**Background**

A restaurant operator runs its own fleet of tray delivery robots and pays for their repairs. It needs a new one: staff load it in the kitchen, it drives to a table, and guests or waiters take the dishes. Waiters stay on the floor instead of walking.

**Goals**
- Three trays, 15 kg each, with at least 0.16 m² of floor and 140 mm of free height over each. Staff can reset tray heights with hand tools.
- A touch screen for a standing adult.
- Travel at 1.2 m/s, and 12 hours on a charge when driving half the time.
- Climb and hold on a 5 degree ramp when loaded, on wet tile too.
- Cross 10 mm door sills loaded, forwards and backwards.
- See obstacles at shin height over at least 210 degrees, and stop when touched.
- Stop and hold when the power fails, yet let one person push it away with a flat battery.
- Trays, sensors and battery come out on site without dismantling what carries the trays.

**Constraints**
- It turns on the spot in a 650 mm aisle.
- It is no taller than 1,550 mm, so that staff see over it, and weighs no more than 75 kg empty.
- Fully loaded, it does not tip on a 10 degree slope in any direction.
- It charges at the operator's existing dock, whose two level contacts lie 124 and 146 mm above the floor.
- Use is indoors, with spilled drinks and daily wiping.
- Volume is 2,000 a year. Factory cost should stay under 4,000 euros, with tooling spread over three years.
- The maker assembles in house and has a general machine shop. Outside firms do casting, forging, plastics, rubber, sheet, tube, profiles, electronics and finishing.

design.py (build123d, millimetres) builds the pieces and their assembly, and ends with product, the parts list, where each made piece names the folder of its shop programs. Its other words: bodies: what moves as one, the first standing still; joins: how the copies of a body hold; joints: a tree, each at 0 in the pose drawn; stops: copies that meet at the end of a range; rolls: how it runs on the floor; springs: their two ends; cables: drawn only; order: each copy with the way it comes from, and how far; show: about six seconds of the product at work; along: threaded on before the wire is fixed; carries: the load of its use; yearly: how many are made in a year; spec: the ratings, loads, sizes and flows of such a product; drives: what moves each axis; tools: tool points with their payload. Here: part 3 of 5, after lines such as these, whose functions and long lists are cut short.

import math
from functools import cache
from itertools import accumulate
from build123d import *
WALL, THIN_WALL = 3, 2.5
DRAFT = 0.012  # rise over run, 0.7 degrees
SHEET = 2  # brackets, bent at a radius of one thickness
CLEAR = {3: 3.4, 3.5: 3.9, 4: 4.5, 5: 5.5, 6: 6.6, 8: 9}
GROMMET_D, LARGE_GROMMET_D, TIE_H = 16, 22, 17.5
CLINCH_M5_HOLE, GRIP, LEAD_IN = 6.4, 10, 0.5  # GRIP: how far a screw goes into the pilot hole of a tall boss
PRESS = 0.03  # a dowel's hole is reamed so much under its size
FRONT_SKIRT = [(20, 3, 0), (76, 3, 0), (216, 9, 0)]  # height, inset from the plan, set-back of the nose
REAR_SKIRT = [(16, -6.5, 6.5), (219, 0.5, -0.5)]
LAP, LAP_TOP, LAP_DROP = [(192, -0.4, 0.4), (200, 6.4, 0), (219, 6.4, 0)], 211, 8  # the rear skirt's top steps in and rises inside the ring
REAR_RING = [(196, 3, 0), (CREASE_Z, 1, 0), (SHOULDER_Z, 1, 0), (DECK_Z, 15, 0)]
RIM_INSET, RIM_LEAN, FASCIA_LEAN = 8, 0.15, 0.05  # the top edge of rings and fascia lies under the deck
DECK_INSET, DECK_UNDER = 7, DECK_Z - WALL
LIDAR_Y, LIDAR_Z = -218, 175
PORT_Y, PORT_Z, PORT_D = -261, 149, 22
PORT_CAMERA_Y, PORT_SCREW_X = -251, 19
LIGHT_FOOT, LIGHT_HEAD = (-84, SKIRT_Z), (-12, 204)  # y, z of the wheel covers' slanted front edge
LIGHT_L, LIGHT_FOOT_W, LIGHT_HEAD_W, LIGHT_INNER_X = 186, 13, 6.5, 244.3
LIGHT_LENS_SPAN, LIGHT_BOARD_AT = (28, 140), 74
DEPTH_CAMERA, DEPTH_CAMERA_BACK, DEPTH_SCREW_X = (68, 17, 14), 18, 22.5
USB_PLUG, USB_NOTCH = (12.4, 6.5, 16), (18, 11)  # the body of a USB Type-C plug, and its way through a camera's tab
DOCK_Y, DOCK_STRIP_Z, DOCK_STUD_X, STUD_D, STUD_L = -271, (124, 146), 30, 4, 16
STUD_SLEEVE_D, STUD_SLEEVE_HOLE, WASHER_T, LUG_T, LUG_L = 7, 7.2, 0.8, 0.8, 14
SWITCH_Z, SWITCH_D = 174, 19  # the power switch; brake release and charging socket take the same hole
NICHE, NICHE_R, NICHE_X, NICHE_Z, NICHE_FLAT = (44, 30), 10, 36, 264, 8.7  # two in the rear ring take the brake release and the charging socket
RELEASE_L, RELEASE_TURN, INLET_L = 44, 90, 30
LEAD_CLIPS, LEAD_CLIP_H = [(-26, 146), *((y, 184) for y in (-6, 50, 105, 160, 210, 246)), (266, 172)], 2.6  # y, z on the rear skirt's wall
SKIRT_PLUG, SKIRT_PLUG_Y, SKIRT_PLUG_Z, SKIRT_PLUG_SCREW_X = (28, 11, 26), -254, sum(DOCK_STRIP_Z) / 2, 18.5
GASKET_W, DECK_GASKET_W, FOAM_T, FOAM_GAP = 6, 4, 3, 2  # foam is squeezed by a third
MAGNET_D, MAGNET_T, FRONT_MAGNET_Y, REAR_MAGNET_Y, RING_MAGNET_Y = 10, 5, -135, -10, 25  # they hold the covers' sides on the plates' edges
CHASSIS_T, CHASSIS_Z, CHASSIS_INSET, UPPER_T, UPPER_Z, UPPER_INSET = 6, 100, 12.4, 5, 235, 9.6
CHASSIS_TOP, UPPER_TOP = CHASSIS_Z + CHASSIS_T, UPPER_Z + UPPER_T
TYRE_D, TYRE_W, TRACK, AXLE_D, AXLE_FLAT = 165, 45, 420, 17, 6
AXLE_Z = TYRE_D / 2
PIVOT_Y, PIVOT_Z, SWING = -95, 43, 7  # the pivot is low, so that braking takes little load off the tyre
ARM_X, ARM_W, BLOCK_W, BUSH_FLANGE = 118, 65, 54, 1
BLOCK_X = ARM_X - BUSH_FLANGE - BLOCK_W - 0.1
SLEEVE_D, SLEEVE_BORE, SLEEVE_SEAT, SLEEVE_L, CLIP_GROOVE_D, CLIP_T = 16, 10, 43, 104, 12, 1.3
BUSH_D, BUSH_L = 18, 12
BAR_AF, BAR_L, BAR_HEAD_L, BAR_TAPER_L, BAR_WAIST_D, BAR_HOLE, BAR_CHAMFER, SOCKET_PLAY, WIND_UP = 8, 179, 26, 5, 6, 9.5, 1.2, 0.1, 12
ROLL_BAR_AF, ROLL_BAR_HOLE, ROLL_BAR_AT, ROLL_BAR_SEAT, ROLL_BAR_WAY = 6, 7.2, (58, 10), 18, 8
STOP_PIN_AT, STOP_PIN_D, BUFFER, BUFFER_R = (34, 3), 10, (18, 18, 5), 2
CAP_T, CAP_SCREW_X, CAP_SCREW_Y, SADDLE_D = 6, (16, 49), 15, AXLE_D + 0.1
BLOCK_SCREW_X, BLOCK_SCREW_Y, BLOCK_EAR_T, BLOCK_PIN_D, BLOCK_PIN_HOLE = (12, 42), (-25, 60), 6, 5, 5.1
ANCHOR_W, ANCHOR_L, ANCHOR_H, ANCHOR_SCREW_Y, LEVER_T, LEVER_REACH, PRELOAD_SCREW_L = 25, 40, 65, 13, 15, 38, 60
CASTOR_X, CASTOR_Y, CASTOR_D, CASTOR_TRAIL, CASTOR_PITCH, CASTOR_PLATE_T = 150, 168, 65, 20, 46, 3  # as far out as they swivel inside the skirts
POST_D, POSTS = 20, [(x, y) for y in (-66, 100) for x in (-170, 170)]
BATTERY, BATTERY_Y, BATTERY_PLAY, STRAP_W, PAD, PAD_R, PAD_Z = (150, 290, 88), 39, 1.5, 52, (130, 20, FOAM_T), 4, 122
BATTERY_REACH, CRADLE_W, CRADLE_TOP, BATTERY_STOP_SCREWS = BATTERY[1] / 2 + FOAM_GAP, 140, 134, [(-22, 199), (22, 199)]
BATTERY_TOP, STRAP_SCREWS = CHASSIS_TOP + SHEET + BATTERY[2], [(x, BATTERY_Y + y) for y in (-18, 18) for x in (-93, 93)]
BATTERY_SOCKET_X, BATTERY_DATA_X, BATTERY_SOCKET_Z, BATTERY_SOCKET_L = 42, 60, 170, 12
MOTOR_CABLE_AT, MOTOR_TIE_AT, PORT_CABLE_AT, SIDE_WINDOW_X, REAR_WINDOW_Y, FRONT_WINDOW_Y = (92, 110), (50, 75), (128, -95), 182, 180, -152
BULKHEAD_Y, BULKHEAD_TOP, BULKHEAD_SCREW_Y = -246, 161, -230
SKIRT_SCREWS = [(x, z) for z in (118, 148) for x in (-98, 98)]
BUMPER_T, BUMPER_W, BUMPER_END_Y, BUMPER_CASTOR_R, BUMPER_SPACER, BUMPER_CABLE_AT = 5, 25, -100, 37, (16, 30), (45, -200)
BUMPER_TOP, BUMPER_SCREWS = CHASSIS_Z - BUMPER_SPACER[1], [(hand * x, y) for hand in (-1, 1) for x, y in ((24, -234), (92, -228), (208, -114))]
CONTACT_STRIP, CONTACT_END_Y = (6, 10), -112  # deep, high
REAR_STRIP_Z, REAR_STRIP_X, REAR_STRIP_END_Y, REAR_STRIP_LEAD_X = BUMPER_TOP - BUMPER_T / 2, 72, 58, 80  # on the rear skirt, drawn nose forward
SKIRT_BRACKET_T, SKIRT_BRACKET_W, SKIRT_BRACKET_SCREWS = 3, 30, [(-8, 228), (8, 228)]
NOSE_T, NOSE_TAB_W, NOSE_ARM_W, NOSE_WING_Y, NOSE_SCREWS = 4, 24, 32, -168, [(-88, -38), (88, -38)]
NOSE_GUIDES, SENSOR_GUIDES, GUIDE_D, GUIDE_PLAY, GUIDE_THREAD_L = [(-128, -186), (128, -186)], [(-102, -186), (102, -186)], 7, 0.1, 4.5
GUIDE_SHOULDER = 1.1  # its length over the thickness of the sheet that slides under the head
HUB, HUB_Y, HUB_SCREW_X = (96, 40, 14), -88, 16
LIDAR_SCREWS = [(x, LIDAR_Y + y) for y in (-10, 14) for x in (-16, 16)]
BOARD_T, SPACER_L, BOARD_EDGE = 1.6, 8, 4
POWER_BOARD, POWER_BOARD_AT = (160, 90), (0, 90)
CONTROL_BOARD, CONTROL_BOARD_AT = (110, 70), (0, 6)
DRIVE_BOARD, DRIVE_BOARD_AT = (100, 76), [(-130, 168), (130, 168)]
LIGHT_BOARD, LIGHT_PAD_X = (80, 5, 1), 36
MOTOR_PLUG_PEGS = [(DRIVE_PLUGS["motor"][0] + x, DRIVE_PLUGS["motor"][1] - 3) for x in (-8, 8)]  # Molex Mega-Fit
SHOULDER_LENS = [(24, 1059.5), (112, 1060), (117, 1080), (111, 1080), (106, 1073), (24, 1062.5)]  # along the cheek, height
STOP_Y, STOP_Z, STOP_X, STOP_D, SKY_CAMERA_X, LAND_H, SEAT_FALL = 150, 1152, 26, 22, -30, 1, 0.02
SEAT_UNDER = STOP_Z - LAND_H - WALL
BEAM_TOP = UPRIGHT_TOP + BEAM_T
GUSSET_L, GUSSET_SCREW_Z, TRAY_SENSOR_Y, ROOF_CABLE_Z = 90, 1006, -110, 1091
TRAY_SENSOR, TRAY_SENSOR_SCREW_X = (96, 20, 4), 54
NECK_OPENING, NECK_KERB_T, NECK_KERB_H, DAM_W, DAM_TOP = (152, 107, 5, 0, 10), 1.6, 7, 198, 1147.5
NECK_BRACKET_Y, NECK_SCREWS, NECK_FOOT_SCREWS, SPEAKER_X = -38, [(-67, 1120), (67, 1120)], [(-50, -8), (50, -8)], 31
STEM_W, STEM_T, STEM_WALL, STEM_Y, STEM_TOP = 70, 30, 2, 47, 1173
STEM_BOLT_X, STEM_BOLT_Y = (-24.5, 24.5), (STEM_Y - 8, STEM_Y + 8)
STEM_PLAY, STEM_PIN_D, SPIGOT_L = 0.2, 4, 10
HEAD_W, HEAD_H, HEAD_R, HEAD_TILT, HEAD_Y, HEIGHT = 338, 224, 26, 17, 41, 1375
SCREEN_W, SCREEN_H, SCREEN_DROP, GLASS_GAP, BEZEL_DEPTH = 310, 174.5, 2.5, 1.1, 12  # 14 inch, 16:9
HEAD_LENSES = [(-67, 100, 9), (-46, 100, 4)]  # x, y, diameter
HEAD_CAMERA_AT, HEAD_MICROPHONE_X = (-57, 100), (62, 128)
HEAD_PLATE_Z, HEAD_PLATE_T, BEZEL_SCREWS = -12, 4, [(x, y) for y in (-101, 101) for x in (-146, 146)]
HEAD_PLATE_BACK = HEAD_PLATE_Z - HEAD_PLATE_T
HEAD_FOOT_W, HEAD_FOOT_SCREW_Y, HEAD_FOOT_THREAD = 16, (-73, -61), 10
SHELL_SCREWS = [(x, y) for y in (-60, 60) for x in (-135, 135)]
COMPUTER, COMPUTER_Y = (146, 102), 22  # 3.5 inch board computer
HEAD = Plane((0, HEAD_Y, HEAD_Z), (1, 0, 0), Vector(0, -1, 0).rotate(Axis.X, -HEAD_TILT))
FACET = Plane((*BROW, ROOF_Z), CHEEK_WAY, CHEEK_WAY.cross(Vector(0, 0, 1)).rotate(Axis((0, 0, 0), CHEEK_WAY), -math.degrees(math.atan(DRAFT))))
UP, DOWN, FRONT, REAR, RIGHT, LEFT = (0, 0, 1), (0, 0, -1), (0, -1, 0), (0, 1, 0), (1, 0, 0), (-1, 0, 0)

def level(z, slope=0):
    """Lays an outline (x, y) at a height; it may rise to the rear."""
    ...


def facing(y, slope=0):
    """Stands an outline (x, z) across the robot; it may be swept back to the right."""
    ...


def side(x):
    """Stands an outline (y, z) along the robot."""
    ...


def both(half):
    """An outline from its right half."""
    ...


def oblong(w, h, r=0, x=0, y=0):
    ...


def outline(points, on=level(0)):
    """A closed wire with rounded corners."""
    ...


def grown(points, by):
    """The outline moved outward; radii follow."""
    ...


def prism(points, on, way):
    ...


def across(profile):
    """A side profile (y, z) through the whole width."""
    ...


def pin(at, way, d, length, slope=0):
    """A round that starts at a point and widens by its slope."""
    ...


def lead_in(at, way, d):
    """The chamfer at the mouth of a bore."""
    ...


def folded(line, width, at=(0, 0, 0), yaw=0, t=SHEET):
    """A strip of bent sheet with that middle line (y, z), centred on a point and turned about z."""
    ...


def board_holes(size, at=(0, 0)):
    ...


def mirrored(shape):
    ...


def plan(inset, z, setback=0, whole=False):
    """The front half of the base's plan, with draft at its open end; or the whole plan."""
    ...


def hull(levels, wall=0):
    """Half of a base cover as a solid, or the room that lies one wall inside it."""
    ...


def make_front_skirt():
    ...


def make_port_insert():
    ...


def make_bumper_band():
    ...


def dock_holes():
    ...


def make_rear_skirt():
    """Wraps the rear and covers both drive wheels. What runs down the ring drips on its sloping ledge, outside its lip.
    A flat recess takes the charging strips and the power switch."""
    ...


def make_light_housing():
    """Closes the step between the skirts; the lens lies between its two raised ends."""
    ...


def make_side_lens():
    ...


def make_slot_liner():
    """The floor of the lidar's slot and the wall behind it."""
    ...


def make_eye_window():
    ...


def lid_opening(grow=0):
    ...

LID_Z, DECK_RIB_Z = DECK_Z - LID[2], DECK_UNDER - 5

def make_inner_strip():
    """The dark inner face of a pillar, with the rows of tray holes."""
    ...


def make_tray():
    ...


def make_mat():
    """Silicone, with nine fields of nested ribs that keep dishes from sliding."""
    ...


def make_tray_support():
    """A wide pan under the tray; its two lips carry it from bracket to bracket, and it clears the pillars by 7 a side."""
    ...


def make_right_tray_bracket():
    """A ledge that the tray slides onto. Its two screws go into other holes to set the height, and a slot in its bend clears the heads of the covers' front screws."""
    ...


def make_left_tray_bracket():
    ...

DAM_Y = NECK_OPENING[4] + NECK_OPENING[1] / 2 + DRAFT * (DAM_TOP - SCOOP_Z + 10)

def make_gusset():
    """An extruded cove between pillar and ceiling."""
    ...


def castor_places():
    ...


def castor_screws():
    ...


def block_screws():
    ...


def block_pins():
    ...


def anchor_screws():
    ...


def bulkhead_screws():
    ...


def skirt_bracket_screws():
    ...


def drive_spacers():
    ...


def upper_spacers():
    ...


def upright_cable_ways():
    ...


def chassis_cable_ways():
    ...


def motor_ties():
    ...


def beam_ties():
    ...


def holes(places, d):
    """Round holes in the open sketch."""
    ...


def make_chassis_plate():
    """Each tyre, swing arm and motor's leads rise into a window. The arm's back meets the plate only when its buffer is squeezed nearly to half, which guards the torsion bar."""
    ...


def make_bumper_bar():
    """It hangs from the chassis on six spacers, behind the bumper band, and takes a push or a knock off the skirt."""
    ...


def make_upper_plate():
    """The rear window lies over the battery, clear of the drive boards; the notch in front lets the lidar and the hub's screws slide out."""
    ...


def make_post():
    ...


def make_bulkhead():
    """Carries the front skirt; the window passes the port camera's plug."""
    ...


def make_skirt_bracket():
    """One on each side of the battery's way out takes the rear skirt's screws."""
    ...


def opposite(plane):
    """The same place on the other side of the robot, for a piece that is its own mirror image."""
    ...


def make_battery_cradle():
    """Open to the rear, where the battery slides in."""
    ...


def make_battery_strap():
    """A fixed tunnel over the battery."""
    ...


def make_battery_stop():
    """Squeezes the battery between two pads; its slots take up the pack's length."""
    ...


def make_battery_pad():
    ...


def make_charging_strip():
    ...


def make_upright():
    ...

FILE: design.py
def make_neck_bracket():
    """Carries the neck cover and the two speakers."""
    web, low, z = NECK_BRACKET_Y + SHEET / 2, BEAM_TOP + SHEET / 2, NECK_SCREWS[0][1]
    with BuildPart() as bracket:
        add(folded([(2, low), (web, low), (web, z + 14)], 146))
        add([prism(oblong(46, 18, 8, x, z), facing(NECK_BRACKET_Y), (0, SHEET, 0)) for x in (-SPEAKER_X, SPEAKER_X)], mode=Mode.SUBTRACT)
        add([pin((x, NECK_BRACKET_Y, z), REAR, CLEAR[3.5], SHEET) for x, z in NECK_SCREWS], mode=Mode.SUBTRACT)
        add(pin((0, NECK_BRACKET_Y, ROOF_CABLE_Z + 2), REAR, GROMMET_D, SHEET), mode=Mode.SUBTRACT)
        add([pin((x, y, BEAM_TOP), UP, CLINCH_M5_HOLE, SHEET) for x, y in NECK_FOOT_SCREWS], mode=Mode.SUBTRACT)
    return bracket.part


def stem_holes():
    """Cable entries: place and way in."""
    return [((0, STEM_Y - STEM_T / 2, 1112), REAR), ((0, STEM_Y + STEM_T / 2, 1098), FRONT),
            ((-STEM_W / 2, STEM_Y, ROOF_CABLE_Z), RIGHT), ((STEM_W / 2, STEM_Y, ROOF_CABLE_Z), LEFT)]


def make_stem():
    """Stock tube; it stands over two pins in the crossbeam, and four tie bolts draw the head's feet down on it."""
    with BuildPart() as stem:
        with BuildSketch(Plane((0, STEM_Y, BEAM_TOP))):
            RectangleRounded(STEM_W, STEM_T, STEM_WALL)
            Rectangle(STEM_W - 2 * STEM_WALL, STEM_T - 2 * STEM_WALL, mode=Mode.SUBTRACT)
        extrude(amount=STEM_TOP - BEAM_TOP)
        add([pin(at, way, GROMMET_D, STEM_WALL) for at, way in stem_holes()], mode=Mode.SUBTRACT)
    return stem.part


def head_foot_screws():
    return [(x, y) for x in STEM_BOLT_X for y in HEAD_FOOT_SCREW_Y]


def make_head_plate():
    """Behind the display."""
    with BuildPart() as plate:
        with BuildSketch(Plane.XY.offset(HEAD_PLATE_BACK)):
            RectangleRounded(308, 213, 12)
            with Locations((0, 80)):
                RectangleRounded(124, 30, 8, mode=Mode.SUBTRACT)
            with Locations((-102, 0), (102, 0)):
                RectangleRounded(40, 140, 8, mode=Mode.SUBTRACT)
            holes(BEZEL_SCREWS, CLEAR[3])
            holes(head_foot_screws(), CLEAR[5])
            holes(SHELL_SCREWS + board_holes(COMPUTER, (0, COMPUTER_Y)), 3)
        extrude(amount=HEAD_PLATE_T)
    return plate.part


def head_foot_section():
    """Its sole stands on the stem with a spigot in it, and its face leans back under the head plate."""
    face, back = (HEAD.from_local_coords((0, HEAD_FOOT_SCREW_Y[1] + 7, HEAD_PLATE_BACK - depth)) for depth in (0, 16))
    toe, heel = face.Y - (face.Z - STEM_TOP) * math.tan(math.radians(HEAD_TILT)), STEM_Y + STEM_T / 2
    half, foot = STEM_T / 2 - STEM_WALL - STEM_PLAY, STEM_TOP - SPIGOT_L
    spigot = [(STEM_Y - half, STEM_TOP, 0), (STEM_Y - half, foot, 1.5), (STEM_Y + half, foot, 1.5), (STEM_Y + half, STEM_TOP, 0)]
    return [(toe, STEM_TOP, 1), *spigot, (heel, STEM_TOP, 0.5), (heel, STEM_TOP + 16, 6), (back.Y, back.Z, 3), (face.Y, face.Z, 1)]


def head_foot_threads():
    """Mouth and way in."""
    return [(Vector(0, y, STEM_TOP - SPIGOT_L), Vector(UP)) for y in STEM_BOLT_Y] + [(HEAD.from_local_coords((0, y, HEAD_PLATE_BACK)), -HEAD.z_dir) for y in HEAD_FOOT_SCREW_Y]


def make_head_foot():
    """Two of them carry the head; the cables pass between them."""
    with BuildPart() as foot:
        with BuildSketch(Plane.YZ):
            make_face(outline(head_foot_section()).edges())
        extrude(amount=HEAD_FOOT_W / 2, both=True)
        add([pin(mouth, way, 5, HEAD_FOOT_THREAD) for mouth, way in head_foot_threads()], mode=Mode.SUBTRACT)
        add([pin(mouth, way, 4.2, HEAD_FOOT_THREAD + 2.4) for mouth, way in head_foot_threads()], mode=Mode.SUBTRACT)
    return foot.part


# ---------------------------------------------------------------- suspension: drawn about the pivot, x outward

AXLE_AT = (-PIVOT_Y, AXLE_Z - PIVOT_Z)
STOP_GAP = STOP_PIN_D / 2 + STOP_PIN_AT[0] * math.sin(math.radians(SWING))
STOP_PIN_SEAT, STOP_PIN_HOLE = 22, STOP_PIN_D - PRESS  # 10 U7


def hexagon(af, turn=0):
    """With flats up and down, unless it is turned."""
    return [(af / math.sqrt(3) * math.cos(math.radians(a + turn)), af / math.sqrt(3) * math.sin(math.radians(a + turn))) for a in range(0, 360, 60)]

def arm_section(stock=0):
    """Outline and voids of the extrusion: pivot boss, rising beam and the saddle for the motor's axle, which is extruded with stock and milled to size."""
    (y, z), r, mouth = AXLE_AT, SADDLE_D / 2 - stock, SADDLE_D / 2 + 1
    face, top, belly = z - AXLE_FLAT + 0.5, z + 14.5, ROLL_BAR_AT[1] - 12
    saddle = [(y + u, v, radius) for u, v, radius in both([(-mouth, face, 0), (-r, face + mouth - r, 0), (-r, z + r, r)])]
    return ([(-15, -15, 14), (40, -9, 20), (49, belly, 6), (y - 27, belly, 6), (y - 25, face, 1), *saddle,
             (y + 22, face, 1), (y + 22, top, 3), (y - 23, top, 6), (-15, 12, 14)], [[(14, -5, 2), (23, -5, 2), (23, 13, 3), (47, 15, 3), (62, 22, 3), (63, 44, 3), (14, 20, 3)]])


def cap_screws():
    return [(x, AXLE_AT[0] + k * CAP_SCREW_Y) for x in CAP_SCREW_X for k in (-1, 1)]


SET_SCREW_X, ROLL_BAR_L = (SLEEVE_SEAT + ARM_W) / 2, 2 * (ARM_X + ROLL_BAR_SEAT)


@cache
def make_right_arm():
    skin, voids = arm_section()
    with BuildPart() as arm:
        with BuildSketch(Plane.YZ):
            add(Face(outline(skin), [outline(void) for void in voids]))
            Polygon(*hexagon(BAR_AF + SOCKET_PLAY), align=None, mode=Mode.SUBTRACT)
            with Locations(ROLL_BAR_AT):
                Polygon(*hexagon(ROLL_BAR_AF + SOCKET_PLAY), align=None, mode=Mode.SUBTRACT)
        extrude(amount=ARM_W, dir=RIGHT)
        add(pin((ROLL_BAR_SEAT, *ROLL_BAR_AT), RIGHT, ROLL_BAR_WAY, ARM_W), mode=Mode.SUBTRACT)
        add(pin((0, 0, 0), RIGHT, SLEEVE_D, SLEEVE_SEAT), mode=Mode.SUBTRACT)
        add(pin((0, *STOP_PIN_AT), RIGHT, STOP_PIN_HOLE, STOP_PIN_SEAT), mode=Mode.SUBTRACT)
        add([pin((x, y, AXLE_AT[1] - 10), UP, 6, 30) for x, y in cap_screws()], mode=Mode.SUBTRACT)
        add([pin(bar, DOWN, 5, 20) for bar in ((SET_SCREW_X, 0, 0), (ROLL_BAR_SEAT / 2, *ROLL_BAR_AT))], mode=Mode.SUBTRACT)
        add([lead_in((0, 0, 0), RIGHT, SLEEVE_D), lead_in((0, *STOP_PIN_AT), RIGHT, STOP_PIN_HOLE), lead_in((ARM_W, 0, 0), LEFT, BAR_HOLE),
             lead_in((0, *ROLL_BAR_AT), RIGHT, ROLL_BAR_HOLE), lead_in((ARM_W, *ROLL_BAR_AT), LEFT, ROLL_BAR_WAY)], mode=Mode.SUBTRACT)
    return arm.part


def make_left_arm():
    return mirror(make_right_arm(), Plane.YZ)


def make_axle_cap():
    """Bears on the axle's flat and stands 0.5 off the saddle, so that its screws, tightened to 4 N m, squeeze."""
    with BuildPart() as cap:
        with BuildSketch():
            RectangleRounded(ARM_W - 6, 46, 4)
            holes([(x - ARM_W / 2, y - AXLE_AT[0]) for x, y in cap_screws()], CLEAR[6])
        extrude(amount=CAP_T)
    return cap.part


def block_section():
    """Outline and voids of the extrusion; the last void is the window that the arm's stop pin swings in."""
    top, (front, rear) = CHASSIS_Z - PIVOT_Z, BLOCK_SCREW_Y
    ear, reach = top - BLOCK_EAR_T, STOP_GAP + BUFFER[2]
    return ([(front - 8, top, 1), (front - 8, ear, 1), (-15, ear, 2), (-15, -16, 14), (49, -16, 4), (49, ear, 2), (rear + 8, ear, 1), (rear + 8, top, 1)],
            [oblong(28, 37, 3, 3.5, 33.5), oblong(22, 28, 3, STOP_PIN_AT[0], 38), oblong(22, 2 * reach, 1, *STOP_PIN_AT)])


def make_pivot_block():
    """Two dowels in its ears set the wheel's toe."""
    (skin, voids), top = block_section(), CHASSIS_Z - PIVOT_Z
    with BuildPart() as block:
        with BuildSketch(Plane.YZ):
            add(Face(outline(skin), [outline(void) for void in voids]))
            Circle(BUSH_D / 2, mode=Mode.SUBTRACT)
        extrude(amount=BLOCK_W / 2, both=True)
        add([pin((x - BLOCK_W / 2, y, top), DOWN, CLEAR[6], BLOCK_EAR_T) for x in BLOCK_SCREW_X for y in BLOCK_SCREW_Y], mode=Mode.SUBTRACT)
        add([pin((0, y, top), DOWN, BLOCK_PIN_D - PRESS, BLOCK_EAR_T) for y in BLOCK_SCREW_Y], mode=Mode.SUBTRACT)
        add([lead_in((k * BLOCK_W / 2, 0, 0), (-k, 0, 0), BUSH_D) for k in (-1, 1)], mode=Mode.SUBTRACT)
    return block.part


CLIP_AT, CLIP_GROOVE_W = SLEEVE_SEAT + 2 * BUSH_FLANGE + BLOCK_W + 0.25, CLIP_T + 0.05
SLEEVE_PRESS_D, SLEEVE_RUN_D = SLEEVE_D + 0.05, SLEEVE_D - 0.05


def make_pivot_sleeve():
    """Pressed into the arm at z = 0, runs in the two bushes, and lets the torsion bar through."""
    press, run, bore, groove = SLEEVE_PRESS_D / 2, SLEEVE_RUN_D / 2, SLEEVE_BORE / 2, CLIP_GROOVE_D / 2
    with BuildPart() as sleeve:
        with BuildSketch(Plane.XZ):
            Polygon((bore, 0), (press - LEAD_IN, 0), (press, LEAD_IN), (press, SLEEVE_SEAT - 1), (run, SLEEVE_SEAT - 0.5), (run, CLIP_AT), (groove, CLIP_AT),
                    (groove, CLIP_AT + CLIP_GROOVE_W), (run, CLIP_AT + CLIP_GROOVE_W), (run, SLEEVE_L - LEAD_IN), (run - LEAD_IN, SLEEVE_L),
                    (bore + 0.3, SLEEVE_L), (bore, SLEEVE_L - 0.5), align=None)
        revolve(axis=Axis.Z)
    return sleeve.part


def spring_bar(af, length, waist=()):
    """Hexagon along x, with a lead-in at each end; waist: places (x, r) of its first half where it is turned down."""
    tip = af / 2 - LEAD_IN
    half = [(0, 0), (0, tip), (BAR_CHAMFER, tip + BAR_CHAMFER), *waist]
    with BuildPart() as bar:
        with BuildSketch(Plane.YZ):
            Polygon(*hexagon(af), align=None)
        extrude(amount=length)
        with BuildSketch():
            Polygon(*((length - x, r) for x, r in half), *reversed(half), align=None)
        revolve(axis=Axis.X, mode=Mode.INTERSECT)
    return bar.part


BAR_WAIST = [(BAR_HEAD_L, BAR_AF / 2 - LEAD_IN + BAR_CHAMFER), (BAR_HEAD_L + BAR_TAPER_L, BAR_WAIST_D / 2)]


def make_torsion_bar():
    """Hardened, with a round waist between two hexagon heads: 81 N m a radian, or 9 N a millimetre at the tyre. At mid travel it is twisted 9.5 degrees and carries 13.4 N m;
    a tyre then presses with 180 N. At the upper buffer it carries 23 N m (550 MPa; its flats bear with 155 MPa in the lever and 105 in the arm), at the lower one 3.5.
    So it is never unloaded, and the flats stay seated one way; the set screws only keep bar and lever from sliding."""
    return spring_bar(BAR_AF, BAR_L, BAR_WAIST)


def make_anti_roll_bar():
    """Hardened; it ties the two arms, so that they drop into a dip together but resist a lean of the tower with 10 N a millimetre between the tyres."""
    return spring_bar(ROLL_BAR_AF, ROLL_BAR_L)


BAR_END_X = ARM_X + ARM_W - BAR_L


def make_bar_anchor():
    """Holds the inner ends of both bars up; they stop on the floors of its holes, and the levers lie against its faces."""
    drop = CHASSIS_Z - PIVOT_Z
    with BuildPart() as anchor:
        with BuildSketch(Plane.XY.offset(drop)):
            Rectangle(ANCHOR_W, ANCHOR_L)
            holes([(0, y - PIVOT_Y) for _, y in anchor_screws()], CLEAR[6])
        extrude(amount=-ANCHOR_H)
        add([pin((k * BAR_END_X, 0, 0), (k, 0, 0), BAR_HOLE, ANCHOR_W / 2) for k in (-1, 1)], mode=Mode.SUBTRACT)
        add([lead_in((k * ANCHOR_W / 2, 0, 0), (-k, 0, 0), BAR_HOLE) for k in (-1, 1)], mode=Mode.SUBTRACT)
    return anchor.part


LEVER_HUB, LEVER_SEAT, LEVER_TOP, SOCKET_DOWN = 11, 8, 20, Vector(DOWN).rotate(Axis.X, -WIND_UP)
LEVER_SECTION = [(-LEVER_HUB, -LEVER_HUB, 8), (12, -LEVER_HUB, 6), (25, LEVER_SEAT, 6), (LEVER_REACH + 9, LEVER_SEAT, 1), (LEVER_REACH + 9, LEVER_TOP, 2), (14, LEVER_TOP, 10),
                 (-LEVER_HUB, LEVER_HUB, 8)]


def make_preload_lever():
    """Its socket is turned against the arm's by the bar's twist and the play of both sockets. Its screw bears on the chassis plate; it is turned in until the tyre
    weighs 180 N on a scale, with the lever about level, and locked by its nut. 6 mm of thread, or 9 degrees, are then left to take up."""
    with BuildPart() as lever:
        with BuildSketch(Plane.YZ):
            make_face(outline(LEVER_SECTION).edges())
            Polygon(*hexagon(BAR_AF + SOCKET_PLAY, -WIND_UP), align=None, mode=Mode.SUBTRACT)
        extrude(amount=LEVER_T / 2, both=True)
        add([pin((0, LEVER_REACH, LEVER_SEAT), UP, 6, LEVER_TOP - LEVER_SEAT), pin((0, 0, 0), SOCKET_DOWN, 5, 13)], mode=Mode.SUBTRACT)
        add([lead_in((k * LEVER_T / 2, 0, 0), (-k, 0, 0), BAR_HOLE) for k in (-1, 1)], mode=Mode.SUBTRACT)
    return lever.part


def make_buffer():
    with BuildPart() as buffer:
        with BuildSketch():
            RectangleRounded(*BUFFER[:2], BUFFER_R)
        extrude(amount=BUFFER[2])
    return buffer.part


# ---------------------------------------------------------------- circuit boards

def board(size):
    with BuildPart() as pcb:
        with BuildSketch():
            Rectangle(*size)
            holes(board_holes(size), 3.2)
        extrude(amount=BOARD_T)
    return pcb.part


def make_power_board():
    return board(POWER_BOARD)


def make_control_board():
    return board(CONTROL_BOARD)


def make_drive_board():
    with BuildPart() as pcb:
        add(board(DRIVE_BOARD))
        with Locations(MOTOR_PLUG_PEGS):
            Hole(1.5)
    return pcb.part


def make_light_board():
    with BuildPart() as pcb:
        Box(*LIGHT_BOARD, align=(Align.CENTER, Align.CENTER, Align.MIN))
    return pcb.part


# ---------------------------------------------------------------- bought parts

def turned(*profile):
    """A round part from its half section (r, z)."""
    return Solid.revolve(Face(outline(list(profile), facing(0))), 360, Axis.Z)


def ring(bore, outside, low, high):
    return turned((bore / 2, low), (outside / 2, low), (outside / 2, high), (bore / 2, high))


def block(w, h, low, high, r=1, x=0, y=0):
    return prism(oblong(w, h, r, x, y), level(low), (0, 0, high - low))


def shank(d, length):
    return [(0, -length), (0.38 * d, -length), (d / 2, 0.12 * d - length), (d / 2, 0)]


def socket(af, top, depth):
    return prism(hexagon(af), level(top), (0, 0, -depth))


@cache
def cap_screw(d, length):
    head, key = {4: (7, 3), 5: (8.5, 4), 6: (10, 5)}[d]
    return turned(*shank(d, length), (head / 2, 0), (head / 2, 0.9 * d), (0.45 * head, d), (0, d)) - socket(key, d, 0.55 * d)


@cache
def button_screw(d, length):
    head, key, high = *{3: (5.7, 2), 4: (7.6, 2.5), 5: (9.5, 3), 6: (10.5, 4), 8: (14, 5)}[d], 0.55 * d
    return turned(*shank(d, length), (head / 2, 0), (head / 2, 0.15 * high), (0.45 * head, 0.4 * high), (0.66 * key, high), (0, high)) - socket(key, high, 0.6 * high)


@cache
def tapping_screw(d, length):
    head, high = 1.9 * d, 0.83 * d
    cross = [block(w, h, 0.45 * high, high, 0) for w, h in ((0.95 * d, 0.22 * d), (0.22 * d, 0.95 * d))]
    return turned((0, -length), (0.1 * d, -length), (d / 2, 0.8 * d - length), (d / 2, 0), (head / 2, 0), (head / 2, 0.58 * high), (0.33 * head, high), (0, high)) - cross


def countersunk_screw(d, length):
    return turned(*shank(d, length)[:-1], (d / 2, -0.62 * d), (1.12 * d, 0), (0, 0)) - socket(2 * d / 3, 0, 0.44 * d)


def set_screw(d, length):
    return turned(*shank(d, length), (0, 0)) - socket(d / 2, 0, 0.39 * length)


def hexagon_bolt(d, length, af, high):
    return turned(*shank(d, length), (0, 0)) + prism(hexagon(af), level(0), (0, 0, high))


def nut(d, af, high):
    return prism(hexagon(af), level(0), (0, 0, high)) - pin((0, 0, 0), UP, d, high)


def dowel(d, length):
    c = d / 10
    return turned((0, 0), (d / 2 - c, 0), (d / 2, c), (d / 2, length - c), (d / 2 - c, length), (0, length))


def make_ring_lug():
    """Its barrel lies along x."""
    return ring(4.3, 8, 0, LUG_T) + block(LUG_L - 3, 4, 0, LUG_T, 0, (LUG_L + 3) / 2) + pin((7, 0, 2.2), RIGHT, 4.2, LUG_L - 7)


def make_skirt_plug():
    """Both halves, mated; z = 0 is the face of its flange."""
    w, h, deep = SKIRT_PLUG
    return block(w, h, 0, deep) + block(2 * SKIRT_PLUG_SCREW_X + 8, h, 0, SHEET, 2) - [pin((x, 0, 0), UP, 3.2, SHEET) for x in (-SKIRT_PLUG_SCREW_X, SKIRT_PLUG_SCREW_X)]


def make_well_plug():
    return turned((0, -0.8), (4.1, -0.8), (4.1, -5), (5.1, -5), (5.75, -4), (5.75, 0), (7, 0), (6.5, 0.8), (0, 0.8))


def make_stud_nut():
    return nut(4, 7, 3.2) + turned((2, 3.2), (3.3, 3.2), (2.8, 5), (2, 5))


def make_clinch_nut():
    return turned((2.5, -0.9), (CLINCH_M5_HOLE / 2, -0.9), (CLINCH_M5_HOLE / 2, 0), (4.35, 0), (4.35, 2), (2.5, 2))


def make_spacer():
    return prism(hexagon(5.5), level(0), (0, 0, SPACER_L)) + pin((0, 0, 0), DOWN, 3, 4.5) - pin((0, 0, SPACER_L), DOWN, 3, 6)


def make_bush():
    r = BUSH_D / 2 + 0.025  # oversize until it is pressed in
    return turned((SLEEVE_D / 2, BUSH_FLANGE), (12, BUSH_FLANGE), (12, 0), (r, 0), (r, 0.5 - BUSH_L), (r - 0.5, -BUSH_L), (SLEEVE_D / 2, -BUSH_L))


def grommet(d, length):
    """Rubber, squeezed into a cable's hole, its flange on z = 0."""
    r, squeeze = d / 2, 0.25
    return turned((r - 2, 1.5, 0.8), (r + 1.5, 1.5, 0.5), (r + 1.5, 0), (r + squeeze, 0), (r + squeeze, 0.5 - length), (r - 0.5, -length), (r - 2, -length))


def make_cable_tie():
    """On a stand-off with an M4 stud; the cables run along its x."""
    return turned(*shank(4, 6), (4.5, 0), (4.5, 2), (2, 3), (2, TIE_H - 6.6), (0, TIE_H - 6.6)) + Pos(0, 0, TIE_H) * Rot(0, 90, 0) * ring(12, 14.4, -2.2, 2.2)


def make_lead_clip():
    """On an adhesive foot; the lead runs along its x."""
    return pin((0, 0, 0), UP, 10, 1) + Pos(0, 0, LEAD_CLIP_H) * Rot(0, 90, 0) * ring(1.8, 4, -3, 3)


def guide_screw(sheet):
    """Its shoulder is longer than the sheet at its thickest, with the zinc on it."""
    under = GUIDE_SHOULDER * sheet
    return turned(*shank(5, GUIDE_THREAD_L), (GUIDE_D / 2, 0), (GUIDE_D / 2, under), (5.5, under), (6, under + 0.5), (6, under + 3), (0, under + 3)) - socket(3, under + 3, 2)


def make_contact_strip():
    deep, high = CONTACT_STRIP
    outer, inner = (Solid.extrude(Face(plan(inset, BUMPER_TOP - (BUMPER_T + high) / 2, whole=True)), (0, 0, high)) for inset in (CHASSIS_INSET - deep, CHASSIS_INSET))
    return (outer - inner) & across([(-300, 0), (CONTACT_END_Y, 0), (CONTACT_END_Y, CHASSIS_Z), (-300, CHASSIS_Z)])


def make_left_rear_strip():
    """On the outside of the rear skirt, drawn nose forward like it. It ends beside the dock, where it reaches no further back than the skirt."""
    (foot, start, _), (top, end, _) = REAR_SKIRT[0], LAP[0]
    low, high = REAR_STRIP_Z - CONTACT_STRIP[1] / 2, REAR_STRIP_Z + CONTACT_STRIP[1] / 2

    def face(z, out):
        inset = start + (end - start) * (z - foot) / (top - foot)
        return z, inset - out, -inset

    strip = hull([face(z, CONTACT_STRIP[0]) for z in (low, high)]) - hull([face(z, 0.1) for z in (low - 1, high + 1)])
    return strip & prism([(REAR_STRIP_X, -300), (300, -300), (300, REAR_STRIP_END_Y), (REAR_STRIP_X, REAR_STRIP_END_Y)], level(low - 1), (0, 0, high - low + 2))


def make_neck_gasket():
    return prism(oblong(DAM_W - 2, GASKET_W, 0, 0, DAM_TOP - GASKET_W / 2), facing(DAM_Y - DRAFT * GASKET_W / 2), (0, -FOAM_T, 0))


def make_stem_gasket():
    """Round the stem's front and sides; the neck's gasket closes its back."""
    low, tube = DAM_TOP - GASKET_W + 1, oblong(STEM_W, STEM_T + 20, STEM_WALL, 0, STEM_Y + 10)
    tape = prism(grown(tube, FOAM_T), level(low), (0, 0, GASKET_W)) - prism(tube, level(low), (0, 0, GASKET_W))
    return tape & across([(0, low), (DAM_Y - FOAM_T - 0.1, low), (DAM_Y - FOAM_T - 0.1, low + GASKET_W), (0, low + GASKET_W)])


def make_magnet():
    r = MAGNET_D / 2
    return turned((0, 0), (r - 0.15, 0), (r, 0.2), (r, MAGNET_T - 0.2), (r - 0.15, MAGNET_T), (0, MAGNET_T))


def make_lid_gasket():
    return prism(lid_opening(1 + GASKET_W), level(LID_Z), (0, 0, -FOAM_T)) - prism(lid_opening(1), level(LID_Z), (0, 0, -FOAM_T))


def make_deck_gasket():
    outer, inner = (Solid.extrude(Face(plan(inset, DECK_UNDER, whole=True)), (0, 0, -FOAM_T)) for inset in (RIM_INSET, RIM_INSET + DECK_GASKET_W))
    return outer - inner


def make_clip():
    return ring(CLIP_GROOVE_D, 23, 0, CLIP_T) - prism([(0, -5.5), (14, -6.5), (14, 6.5), (0, 5.5)], level(0), (0, 0, CLIP_T))


# Hub servo, z outward from the tyre's middle: 27 slots, 30 magnets, two 6003 bearings
MOTOR_BEARING_Z, AXLE_END = (-24, 9), ARM_X + 1 - TRACK / 2
RIM_BORE, BACK_IRON_T, BACK_IRON_L = 116, 3.5, 26


def make_motor_axle():
    r, seat = AXLE_D / 2, ARM_X + ARM_W - TRACK / 2
    axle = turned((4.5, AXLE_END), (r - 0.5, AXLE_END), (r, AXLE_END + 0.5), (r, seat), (11, seat), (11, -24), (r, -24), (r, 19), (0, 19), (0, -8), (4.5, -8))
    return axle - block(30, 10, AXLE_END, seat, 0, 0, -AXLE_FLAT - 5)


@cache
def make_motor_stator():
    with BuildPart() as stator:
        with BuildSketch(Plane.XY.offset(-11)):
            Circle(54.5)
            Circle(36, mode=Mode.SUBTRACT)
            with PolarLocations(0, 27):
                Polygon(*((u, v) for v, u in both([(2.2, 42), (3.4, 52), (1, 52.5), (1, 56)])[::-1]), align=None, mode=Mode.SUBTRACT)
        extrude(amount=22)
        add([ring(AXLE_D, 32, -8, 8), ring(30, 73, -2, 2)])
    return stator.part


def make_motor_winding():
    return ring(86, 103, -15, 15) - make_motor_stator()


def make_motor_magnets():
    return ring(110, RIM_BORE, -11, 11) - [block(4, 1, -11, 11, 0, 55.4).rotate(Axis.Z, 12 * k) for k in range(30)]


def make_motor_back_iron():
    """The steel ring that closes the magnets' flux; the rotor's rim is cast round it."""
    with BuildPart() as iron:
        with BuildSketch():
            Circle(RIM_BORE / 2 + BACK_IRON_T)
            Circle(RIM_BORE / 2, mode=Mode.SUBTRACT)
        extrude(amount=BACK_IRON_L / 2, both=True)
    return iron.part


def make_motor_rotor():
    r = RIM_BORE / 2
    return turned((r, -19), (64, -19), (64, 21), (24, 21), (22, 23), (0, 23), (0, 20.5), (17.5, 20.5), (17.5, 9), (22, 9), (22, 17), (r, 17)) - make_motor_back_iron()


def make_motor_cover():
    """With the encoder's code disc."""
    return turned((17.5, -24), (22, -24), (24, -22), (64, -22), (64, -19), (22, -19), (22, -15), (34, -15), (34, -14), (17.5, -14))


def make_motor_tyre():
    r, half = TYRE_D / 2, TYRE_W / 2
    grooves = [ring(TYRE_D - 4, TYRE_D + 2, z - 1.2, z + 1.2) for z in (-7, 7)]
    sipes = [block(4, 2.4, *sorted((k * 10, k * half)), 0, r).rotate(Axis.Z, 15 * i + 7.5) for i in range(24) for k in (-1, 1)]
    return turned((64, -half), (r, -half, 7), (r, half, 7), (64, half)) - grooves - sipes


def make_motor_encoder():
    return ring(48, 66, -12.5, -2)


def make_motor_brake():
    """Coil, springs and armature, on the stator's web."""
    return ring(46, 71, 2, 13.8)


def make_motor_brake_disc():
    return ring(44, 82, 14, 17)


# Plate castor: z = 0 is the floor
def make_castor_plate():
    top = CHASSIS_Z - CASTOR_PLATE_T
    race = turned((0, 83), (8, 83), (8, 85.9), (5, 85.9), (5, 92), (22, 92), (22, top), (0, top))
    return block(60, 60, top, CHASSIS_Z, 6) + race - [pin((i * CASTOR_PITCH / 2, k * CASTOR_PITCH / 2, top), UP, CLEAR[6], CASTOR_PLATE_T) for i in (-1, 1) for k in (-1, 1)]


def make_castor_fork():
    y, z = CASTOR_TRAIL, CASTOR_D / 2
    leg = [(-16, 87), (y - 8, z - 10, 7), (y + 11, z - 10, 7), (y + 4, 70, 20), (16, 87)]
    return ring(10.1, 46, 86, 91.95) + [prism(leg, side(x), (2.5, 0, 0)) for x in (-15.5, 13)] + pin((-17.5, y, z), RIGHT, 8, 35)


def make_castor_wheel():
    r = CASTOR_D / 2
    half = [(4.05, 12.8), (10, 12.8), (12, 7), (r - 10, 7), (r - 8, 12), (r, 12, 5)]
    return turned(*half, *((p[0], -p[1], *p[2:]) for p in reversed(half)))


def make_battery():
    """With the plugs of its supply and data leads on its rear face."""
    z = BATTERY_SOCKET_Z - CHASSIS_TOP - SHEET
    plugs = [prism(oblong(w, 9, 2, x, z), facing(BATTERY[1] / 2), (0, BATTERY_SOCKET_L, 0)) for x, w in ((BATTERY_SOCKET_X, 18), (BATTERY_DATA_X, 9))]
    return block(*BATTERY[:2], 0, BATTERY[2], 6) + plugs


def make_hub():
    return block(*HUB[:2], 0, HUB[2], 3) - [pin((x, 0, 0), UP, 3, 6) for x in (-HUB_SCREW_X, HUB_SCREW_X)]


def make_tray_sensor():
    """Its bar comes down through the ceiling, whose underside is z = 0."""
    w, h, proud = TRAY_SENSOR
    case = block(2 * TRAY_SENSOR_SCREW_X + 10, h + 4, SHEET, SHEET + 9, 3) + block(w, h, -proud, SHEET, 4)
    return case - [pin((x, 0, SHEET), UP, 4, 7.5) for x in (-TRAY_SENSOR_SCREW_X, TRAY_SENSOR_SCREW_X)]


def make_lidar():
    return turned((0, LIDAR_Z), (18, LIDAR_Z, 2), (19.5, 184), (20.5, 184.5), (21, 191), (22, 191.5), (23, 203), (23, 212), (27, 212), (27, UPPER_TOP), (0, UPPER_TOP)) \
        - [pin((x, y - LIDAR_Y, UPPER_TOP), DOWN, 3, 6) for x, y in LIDAR_SCREWS]


def make_depth_camera():
    """With its lead's plug in the middle of its back."""
    w, h, deep = DEPTH_CAMERA
    front = deep - DEPTH_CAMERA_BACK
    plug_ = block(*USB_PLUG[:2], -DEPTH_CAMERA_BACK - USB_PLUG[2], -DEPTH_CAMERA_BACK, 2)
    return block(w, h, -DEPTH_CAMERA_BACK, front, 5) + plug_ - [pin((x, 0, front), DOWN, 7, 1) for x in (-22, 0, 22)] \
        - [pin((x, 0, -DEPTH_CAMERA_BACK), UP, 3, 6) for x in (-DEPTH_SCREW_X, DEPTH_SCREW_X)]


def make_port_camera():
    """z = 0 is the face of its board."""
    reach = PORT_CAMERA_Y - PORT_Y + 2
    return block(46, 18, -BOARD_T, 0, 2) + turned((0, 0), (10.8, 0), (10.8, reach), (5, reach), (4, reach - 1), (0, reach - 0.4)) + block(12, 5, -4.5, -BOARD_T, 0, 0, -5) \
        - [pin((x, 0, 0), DOWN, 3.2, BOARD_T) for x in (-PORT_SCREW_X, PORT_SCREW_X)]


def make_display():
    return block(320, 188, -7.5, -THIN_WALL) + block(SCREEN_W, SCREEN_H, -THIN_WALL, -0.1)


def make_head_camera():
    return block(40, 11, -7, -THIN_WALL, 1, *HEAD_CAMERA_AT) + [pin((x, y, -THIN_WALL), UP, d - 0.3, 2) for x, y, d in HEAD_LENSES]


def make_computer():
    fins = [block(1.5, 60, 4, 18, 0, x) for x in range(-36, 37, 6)]
    return board(COMPUTER) + block(74, 60, BOARD_T, 5) + fins + [block(w, 10, BOARD_T, 10, 0, 0, y) for w, y in ((110, 46), (110, -46))]


def make_speaker():
    return block(56, 26, 0, 18, 3) - block(44, 16, 0, 2, 7)


def make_stop_button():
    """For a 22 mm panel hole, IEC 60947-5-1."""
    return turned((0, -34), (10, -34), (10, -14), (STOP_D / 2, -14), (STOP_D / 2, 0), (14.5, 0), (14.5, 8), (9, 9), (9, 15), (20, 17, 1), (20, 26, 5), (0, 28)) \
        + block(3, 3.6, -WALL, 0, 0, 0, STOP_D / 2)


def make_push_switch():
    return turned((0, -30), (8.5, -30), (8.5, -12), (SWITCH_D / 2, -12), (SWITCH_D / 2, 0), (11, 0), (10, 2), (8, 2), (8, 2.5), (0, 2.5))


def panel_body(length):
    """A threaded barrel with a flat, and a flange on z = 0."""
    r = SWITCH_D / 2
    return turned((0, -length), (8.5, -length), (8.5, -12), (r, -12), (r, 0), (12.5, 0), (12, 2.5), (0, 2.5)) - block(SWITCH_D, 4, -12, -1, 0, 0, NICHE_FLAT + 2)


def make_release_body():
    """A quarter turn of its cam draws both release wires 10 mm, opens its contact, and stays in a detent."""
    return panel_body(RELEASE_L) - pin((0, 0, 2.5), DOWN, 8.1, 20)


def make_release_knob():
    return turned((0, -17), (4, -17), (4, 2.55), (13, 2.55), (13, 7, 1.5), (0, 7)) + block(26, 7, 7, 24, 3)


def make_charging_socket():
    """With its cap shut."""
    return panel_body(INLET_L) + turned((0, 2.5), (10, 2.5), (10, 12, 1.5), (0, 12)) + block(8, 5, 9, 12, 1, 0, -11)


def make_sky_camera():
    under = SEAT_UNDER - STOP_Z
    return block(26, 26, under - 10, under, 2) + turned((0, under), (7, under), (7, 2), (3, 3.5), (0, 3.8))


# ---------------------------------------------------------------- places

def at(point, way=UP):
    """Stands a part's z along a way; a screw's head points that way."""
    return Plane(point, z_dir=way).location


def light_plane(hand):
    foot = Vector(hand * (LIGHT_INNER_X + LIGHT_FOOT_W / 2), *LIGHT_FOOT)
    head = Vector(hand * (LIGHT_INNER_X + LIGHT_HEAD_W / 2), *LIGHT_HEAD)
    along, out = (head - foot).normalized(), Vector(0, foot.Z - head.Z, head.Y - foot.Y).normalized()
    return Plane(foot + along, along.cross(out), out)


def on_cover(levels, y, z, hand):
    """On the inner face of a base cover, pointing into the robot."""
    point, out = max(hull(levels, WALL).find_intersection_points(Axis((0, y, z), (hand, 0, 0))), key=lambda hit: hand * hit[0].X)
    return at(point - out * 0.08, -out)


@cache
def lead_clips(hand):
    """On the rear skirt's wall, each along the side light's lead, which they keep 12 outside the tyre."""
    seats = [TURNED * on_cover(REAR_SKIRT, -y, z, -hand) for y, z in LEAD_CLIPS]
    planes = []
    for k, seat in enumerate(seats):
        way, out = seats[min(k + 1, len(seats) - 1)].position - seats[max(k - 1, 0)].position, Plane(seat).z_dir
        planes.append(Plane(seat.position, way - out * way.dot(out), out))
    return planes


def niche(hand):
    """The floor of the charging socket's niche, on the left, or of the brake release's."""
    return Plane((hand * NICHE_X, WALL - BULKHEAD_Y, NICHE_Z), LEFT, REAR)


def pivot(x):
    return Pos(x, PIVOT_Y, PIVOT_Z)


HANDS, SIDES = (-1, 1), ("left", "right")
TURNED = Rot(0, 0, 180)
WHEELS = [Plane((hand * TRACK / 2, 0, AXLE_Z), (0, hand, 0), (hand, 0, 0)).location for hand in HANDS]
SHOULDER_BOARD = Vector(SHOULDER_LENS[0][0] + 3 + LIGHT_BOARD[0] / 2, 7, -WALL - 3.5 - LIGHT_BOARD[2])
SHOULDER_BOARDS = [plane.location * Pos(hand * SHOULDER_BOARD.X, SHOULDER_BOARD.Y, SHOULDER_BOARD.Z) * Rot(0, 0, 90 - 90 * hand) for hand, plane in zip(HANDS, (opposite(FACET), FACET))]
SIDE_BOARDS = [light_plane(hand).location * Pos(0, LIGHT_BOARD_AT, 2) * Rot(0, 0, 90) for hand in HANDS]
COMPUTER_Z = HEAD_PLATE_BACK - SPACER_L
LUG_Y, LUG_STUDS = -DOCK_Y - WALL - WASHER_T, dock_holes()[1:3]  # one stud of each strip has a lug
SEATED = Pos(0, 0, SOCKET_PLAY / 2)  # the set screws press each bar against the top of its sockets
RAISED, LEVER_UP = Rot(WIND_UP, 0, 0), tuple(Vector(UP).rotate(Axis.X, WIND_UP))
PRELOAD_TIP = (CHASSIS_Z - PIVOT_Z - (LEVER_REACH + 0.38 * 6) * math.sin(math.radians(WIND_UP))) / math.cos(math.radians(WIND_UP))

if __name__ == "__main__":
    here, head = Location(), HEAD.location
    post, block_, bush, sleeve, clip, buffer = make_post(), make_pivot_block(), make_bush(), make_pivot_sleeve(), make_clip(), make_buffer()
    bar, lever, cap, skirt_bracket, upright, strip = make_torsion_bar(), make_preload_lever(), make_axle_cap(), make_skirt_bracket(), make_upright(), make_inner_strip()
    axle, stator, winding, encoder = make_motor_axle(), make_motor_stator(), make_motor_winding(), make_motor_encoder()
    rotor, magnets, motor_cover, tyre = make_motor_rotor(), make_motor_magnets(), make_motor_cover(), make_motor_tyre()
    back_iron, brake, brake_disc = make_motor_back_iron(), make_motor_brake(), make_motor_brake_disc()
    inner_ring, outer_ring = ring(AXLE_D, 22.8, 0, 10), ring(22.9, 35, 0, 10)
    castor_plate, castor_fork, castor_wheel = make_castor_plate(), make_castor_fork(), make_castor_wheel()
    tray, mat, support, gusset = make_tray(), make_mat(), make_tray_support(), make_gusset()
    left_bracket, right_bracket = make_left_tray_bracket(), make_right_tray_bracket()
    light_housing, side_lens, light_board, drive_board = make_light_housing(), make_side_lens(), make_light_board(), make_drive_board()
    eye_window, depth_camera, speaker, charging_strip = make_eye_window(), make_depth_camera(), make_speaker(), make_charging_strip()
    clinch_nut, spacer, well_plug, lead_clip, ring_lug = make_clinch_nut(), make_spacer(), make_well_plug(), make_lead_clip(), make_ring_lug()
    lock_nut, bumper_spacer, nose_guide, sensor_guide = nut(6, 10, 5.2), ring(6.4, BUMPER_SPACER[0], 0, BUMPER_SPACER[1]), guide_screw(NOSE_T), guide_screw(SHEET)
    small_grommet, long_grommet, large_grommet = grommet(GROMMET_D, 3), grommet(GROMMET_D, UPPER_T), grommet(LARGE_GROMMET_D, CHASSIS_T)
    magnet, cable_tie, battery_pad, head_foot, stud_nut, insert = make_magnet(), make_cable_tie(), make_battery_pad(), make_head_foot(), make_stud_nut(), ring(3, 4, -6, 0)
    stop_pin, block_pin, stem_pin, switch_nut = dowel(STOP_PIN_D, 40), dowel(BLOCK_PIN_D, 12), dowel(STEM_PIN_D, 10), nut(SWITCH_D, 22, 3)
    stud = turned((0, 0), (2, 0), (2, STUD_L - 0.5), (1.55, STUD_L), (0, STUD_L))

    stud_sleeve, stud_washer = ring(4.3, STUD_SLEEVE_D, 0, SHEET + WALL), ring(4.3, 9, 0, WASHER_T)
    lever_x = (ANCHOR_W + LEVER_T) / 2
    set_screws = [(lever_x, 0, -BAR_AF / 2), (ARM_X + SET_SCREW_X, 0, -BAR_AF / 2), (ARM_X + ROLL_BAR_SEAT / 2, ROLL_BAR_AT[0], ROLL_BAR_AT[1] - ROLL_BAR_AF / 2)]
    cap_z = AXLE_Z - AXLE_FLAT - CAP_T
    roof_microphone, head_microphones = block(12, 12, -WALL - 4, -WALL), block(80, 5, -7, 0)

    assembly = Compound(children=[
        here * make_chassis_plate(),  # Chassis plate-1
        *[at(place) * large_grommet for place in [(x, y, CHASSIS_TOP) for x, y in chassis_cable_ways()] + [(*PORT_CABLE_AT, UPPER_TOP)]],  # Large grommet
        *[at((x, y, UPPER_Z), DOWN) * long_grommet for x, y in upright_cable_ways()],  # Long grommet
        *[at((x, y, BEAM_TOP)) * small_grommet for x, y in upright_cable_ways()],  # Grommet
        *[at(place, -Vector(way)) * small_grommet for place, way in [((0, NECK_BRACKET_Y, ROOF_CABLE_Z + 2), REAR), *stem_holes()]],  # Grommet
        *[Plane((x, y, CHASSIS_Z), REAR, DOWN).location * cable_tie for x, y in motor_ties()],  # Cable tie
        *[Pos(x, y, BEAM_TOP) * cable_tie for x, y in beam_ties()],  # Cable tie
        *[Pos(x, y, CHASSIS_TOP) * post for x, y in POSTS],  # Post
        *[at((x, y, z), way) * button_screw(6, 16) for z, way in ((CHASSIS_Z, DOWN), (UPPER_TOP, UP)) for x, y in POSTS],  # Post screw
        *[pivot(hand * (BLOCK_X + BLOCK_W / 2)) * block_ for hand in HANDS],  # Pivot block
        *[Pos(x, y, CHASSIS_Z - BLOCK_EAR_T) * block_pin for x, y in block_pins()],  # Block pin
        *[at((x, y, CHASSIS_Z - BLOCK_EAR_T), DOWN) * cap_screw(6, 12) for x, y in block_screws()],  # Block screw
        *[pivot(hand * (BLOCK_X + BLOCK_W / 2) + k * BLOCK_W / 2) * Rot(0, 90 * k, 0) * bush for hand in HANDS for k in (-1, 1)],  # Bush
        *[pivot(hand * (BLOCK_X + BLOCK_W - BUFFER[0] / 2)) * Pos(0, STOP_PIN_AT[0], STOP_PIN_AT[1] + z) * buffer for hand in HANDS for z in (STOP_GAP, -STOP_GAP - BUFFER[2])],  # Buffer
        pivot(-ARM_X) * make_left_arm(),  # Left arm-1
        pivot(ARM_X) * make_right_arm(),  # Right arm-1
        *[pivot(hand * (ARM_X + SLEEVE_SEAT)) * Rot(0, -90 * hand, 0) * sleeve for hand in HANDS],  # Pivot sleeve
        *[Plane((hand * (ARM_X + SLEEVE_SEAT - CLIP_AT), PIVOT_Y, PIVOT_Z), UP, (-hand, 0, 0)).location * clip for hand in HANDS],  # Clip
        *[pivot(hand * (ARM_X + STOP_PIN_SEAT)) * Pos(0, *STOP_PIN_AT) * Rot(0, -90 * hand, 0) * stop_pin for hand in HANDS],  # Stop pin
        pivot(0) * make_bar_anchor(),  # Bar anchor-1
        *[at((x, y, CHASSIS_Z - ANCHOR_H), DOWN) * cap_screw(6, 70) for x, y in anchor_screws()],  # Anchor screw
        *[pivot(x) * SEATED * bar for x in (-BAR_L - BAR_END_X, BAR_END_X)],  # Torsion bar
        pivot(-ROLL_BAR_L / 2) * SEATED * Pos(0, *ROLL_BAR_AT) * make_anti_roll_bar(),  # Anti-roll bar-1
        *[pivot(hand * lever_x) * RAISED * lever for hand in HANDS],  # Preload lever
        *[pivot(hand * lever_x) * RAISED * at((0, LEVER_REACH, PRELOAD_TIP - PRELOAD_SCREW_L), DOWN) * hexagon_bolt(6, PRELOAD_SCREW_L, 10, 4) for hand in HANDS],  # Preload screw
        *[pivot(hand * lever_x) * RAISED * at((0, LEVER_REACH, LEVER_SEAT), DOWN) * lock_nut for hand in HANDS],  # Lock nut
        *[pivot(hand * x) * SEATED * at((0, y, z - 8), DOWN) * set_screw(5, 8) for x, y, z in set_screws for hand in HANDS],  # Set screw
        *[Pos(hand * (ARM_X + ARM_W / 2), 0, cap_z) * cap for hand in HANDS],  # Axle cap
        *[at((hand * (ARM_X + x), PIVOT_Y + y, cap_z), DOWN) * cap_screw(6, 20) for hand in HANDS for x, y in cap_screws()],  # Cap screw
        *[place * axle for place in WHEELS],  # Motor axle
        *[place * stator for place in WHEELS],  # Motor stator
        *[place * winding for place in WHEELS],  # Motor winding
        *[place * encoder for place in WHEELS],  # Motor encoder
        *[place * brake for place in WHEELS],  # Motor brake
        *[place * brake_disc for place in WHEELS],  # Motor brake disc
        *[place * Pos(0, 0, z) * inner_ring for place in WHEELS for z in MOTOR_BEARING_Z],  # Motor bearing inner ring
        *[place * Pos(0, 0, z) * outer_ring for place in WHEELS for z in MOTOR_BEARING_Z],  # Motor bearing outer ring
        *[place * rotor for place in WHEELS],  # Motor rotor
        *[place * back_iron for place in WHEELS],  # Motor back iron
        *[place * magnets for place in WHEELS],  # Motor magnets
        *[place * motor_cover for place in WHEELS],  # Motor cover
        *[place * tyre for place in WHEELS],  # Motor tyre
        *[Pos(x, y) * castor_plate for x, y in castor_places()],  # Castor plate
        *[Pos(x, y) * castor_fork for x, y in castor_places()],  # Castor fork
        *[at((x, y + CASTOR_TRAIL, CASTOR_D / 2), RIGHT) * castor_wheel for x, y in castor_places()],  # Castor wheel
        *[at((x, y, CHASSIS_Z - CASTOR_PLATE_T), DOWN) * button_screw(6, 10) for x, y in castor_screws()],  # Castor screw
        here * make_bumper_bar(),  # Bumper bar-1
        here * make_contact_strip(),  # Contact strip-1
        *[Pos(x, y, BUMPER_TOP) * bumper_spacer for x, y in BUMPER_SCREWS],  # Bumper spacer
        *[at((x, y, BUMPER_TOP - BUMPER_T), DOWN) * cap_screw(6, 40) for x, y in BUMPER_SCREWS],  # Bumper screw
        here * make_battery_cradle(),  # Battery cradle-1
        Pos(0, BATTERY_Y, CHASSIS_TOP + SHEET) * make_battery(),  # Battery-1
        *[Plane((0, BATTERY_Y + k * BATTERY_REACH, PAD_Z), RIGHT, (0, -k, 0)).location * battery_pad for k in (-1, 1)],  # Battery pad
        here * make_battery_stop(),  # Battery stop-1
        *[Pos(x, y, CHASSIS_TOP + SHEET) * button_screw(5, 8) for x, y in BATTERY_STOP_SCREWS],  # Battery stop screw
        here * make_battery_strap(),  # Battery strap-1
        *[Pos(x, y, CHASSIS_TOP + 2 * SHEET) * button_screw(5, 10) for x, y in STRAP_SCREWS],  # Strap screw
        *[Pos(x, y, CHASSIS_TOP + SPACER_L) * drive_board for x, y in DRIVE_BOARD_AT],  # Drive board
        here * make_upper_plate(),  # Upper plate-1
        Pos(*POWER_BOARD_AT, UPPER_TOP + SPACER_L) * make_power_board(),  # Power board-1
        Pos(*CONTROL_BOARD_AT, UPPER_TOP + SPACER_L) * make_control_board(),  # Control board-1
        *[Pos(x, y, z) * spacer for z, places in ((CHASSIS_TOP, drive_spacers()), (UPPER_TOP, upper_spacers())) for x, y in places],  # Spacer
        *[Pos(x, y, z + SPACER_L + BOARD_T) * button_screw(3, 6) for z, places in ((CHASSIS_TOP, drive_spacers()), (UPPER_TOP, upper_spacers())) for x, y in places],  # Board screw
        here * make_bulkhead(),  # Bulkhead-1
        *[Pos(x, y, CHASSIS_TOP + SHEET) * clinch_nut for x, y in bulkhead_screws()],  # Clinch nut
        *[at((x, y, CHASSIS_Z), DOWN) * button_screw(5, 10) for x, y in bulkhead_screws()],  # Bulkhead screw
        *[Pos(x, 0) * skirt_bracket for x, _ in SKIRT_SCREWS[:2]],  # Skirt bracket
        *[Pos(x, y, CHASSIS_TOP + SKIRT_BRACKET_T) * button_screw(5, 8) for x, y in skirt_bracket_screws()],  # Skirt bracket screw
        here * make_front_skirt(),  # Front skirt-1
        TURNED * make_rear_skirt(),  # Rear skirt-1
        TURNED * make_left_rear_strip(),  # Left rear strip-1
        TURNED * mirrored(make_left_rear_strip()),  # Right rear strip-1
        *[at((x, BULKHEAD_Y + SHEET, z), REAR) * tapping_screw(3.5, 9.5) for x, z in SKIRT_SCREWS],  # Skirt screw
        *[at((x, THIN_WALL - BULKHEAD_Y, z), REAR) * button_screw(4, 8) for x, z in SKIRT_SCREWS],  # Rear skirt screw
        *[on_cover(FRONT_SKIRT, FRONT_MAGNET_Y, CHASSIS_Z + CHASSIS_T / 2, hand) * magnet for hand in HANDS],  # Magnet
        *[TURNED * on_cover(REAR_SKIRT, -REAR_MAGNET_Y, CHASSIS_Z + CHASSIS_T / 2, -hand) * magnet for hand in HANDS],  # Magnet
        *[TURNED * on_cover(REAR_RING, -RING_MAGNET_Y, UPPER_Z + UPPER_T / 2, -hand) * magnet for hand in HANDS],  # Magnet
        here * make_bumper_band(),  # Bumper band-1
        here * make_port_insert(),  # Port insert-1
        Plane((0, PORT_CAMERA_Y, PORT_Z), RIGHT, FRONT).location * make_port_camera(),  # Port camera-1
        *[at((x, PORT_CAMERA_Y + BOARD_T, PORT_Z), REAR) * tapping_screw(2.9, 8) for x in (-PORT_SCREW_X, PORT_SCREW_X)],  # Port camera screw
        here * make_slot_liner(),  # Slot liner-1
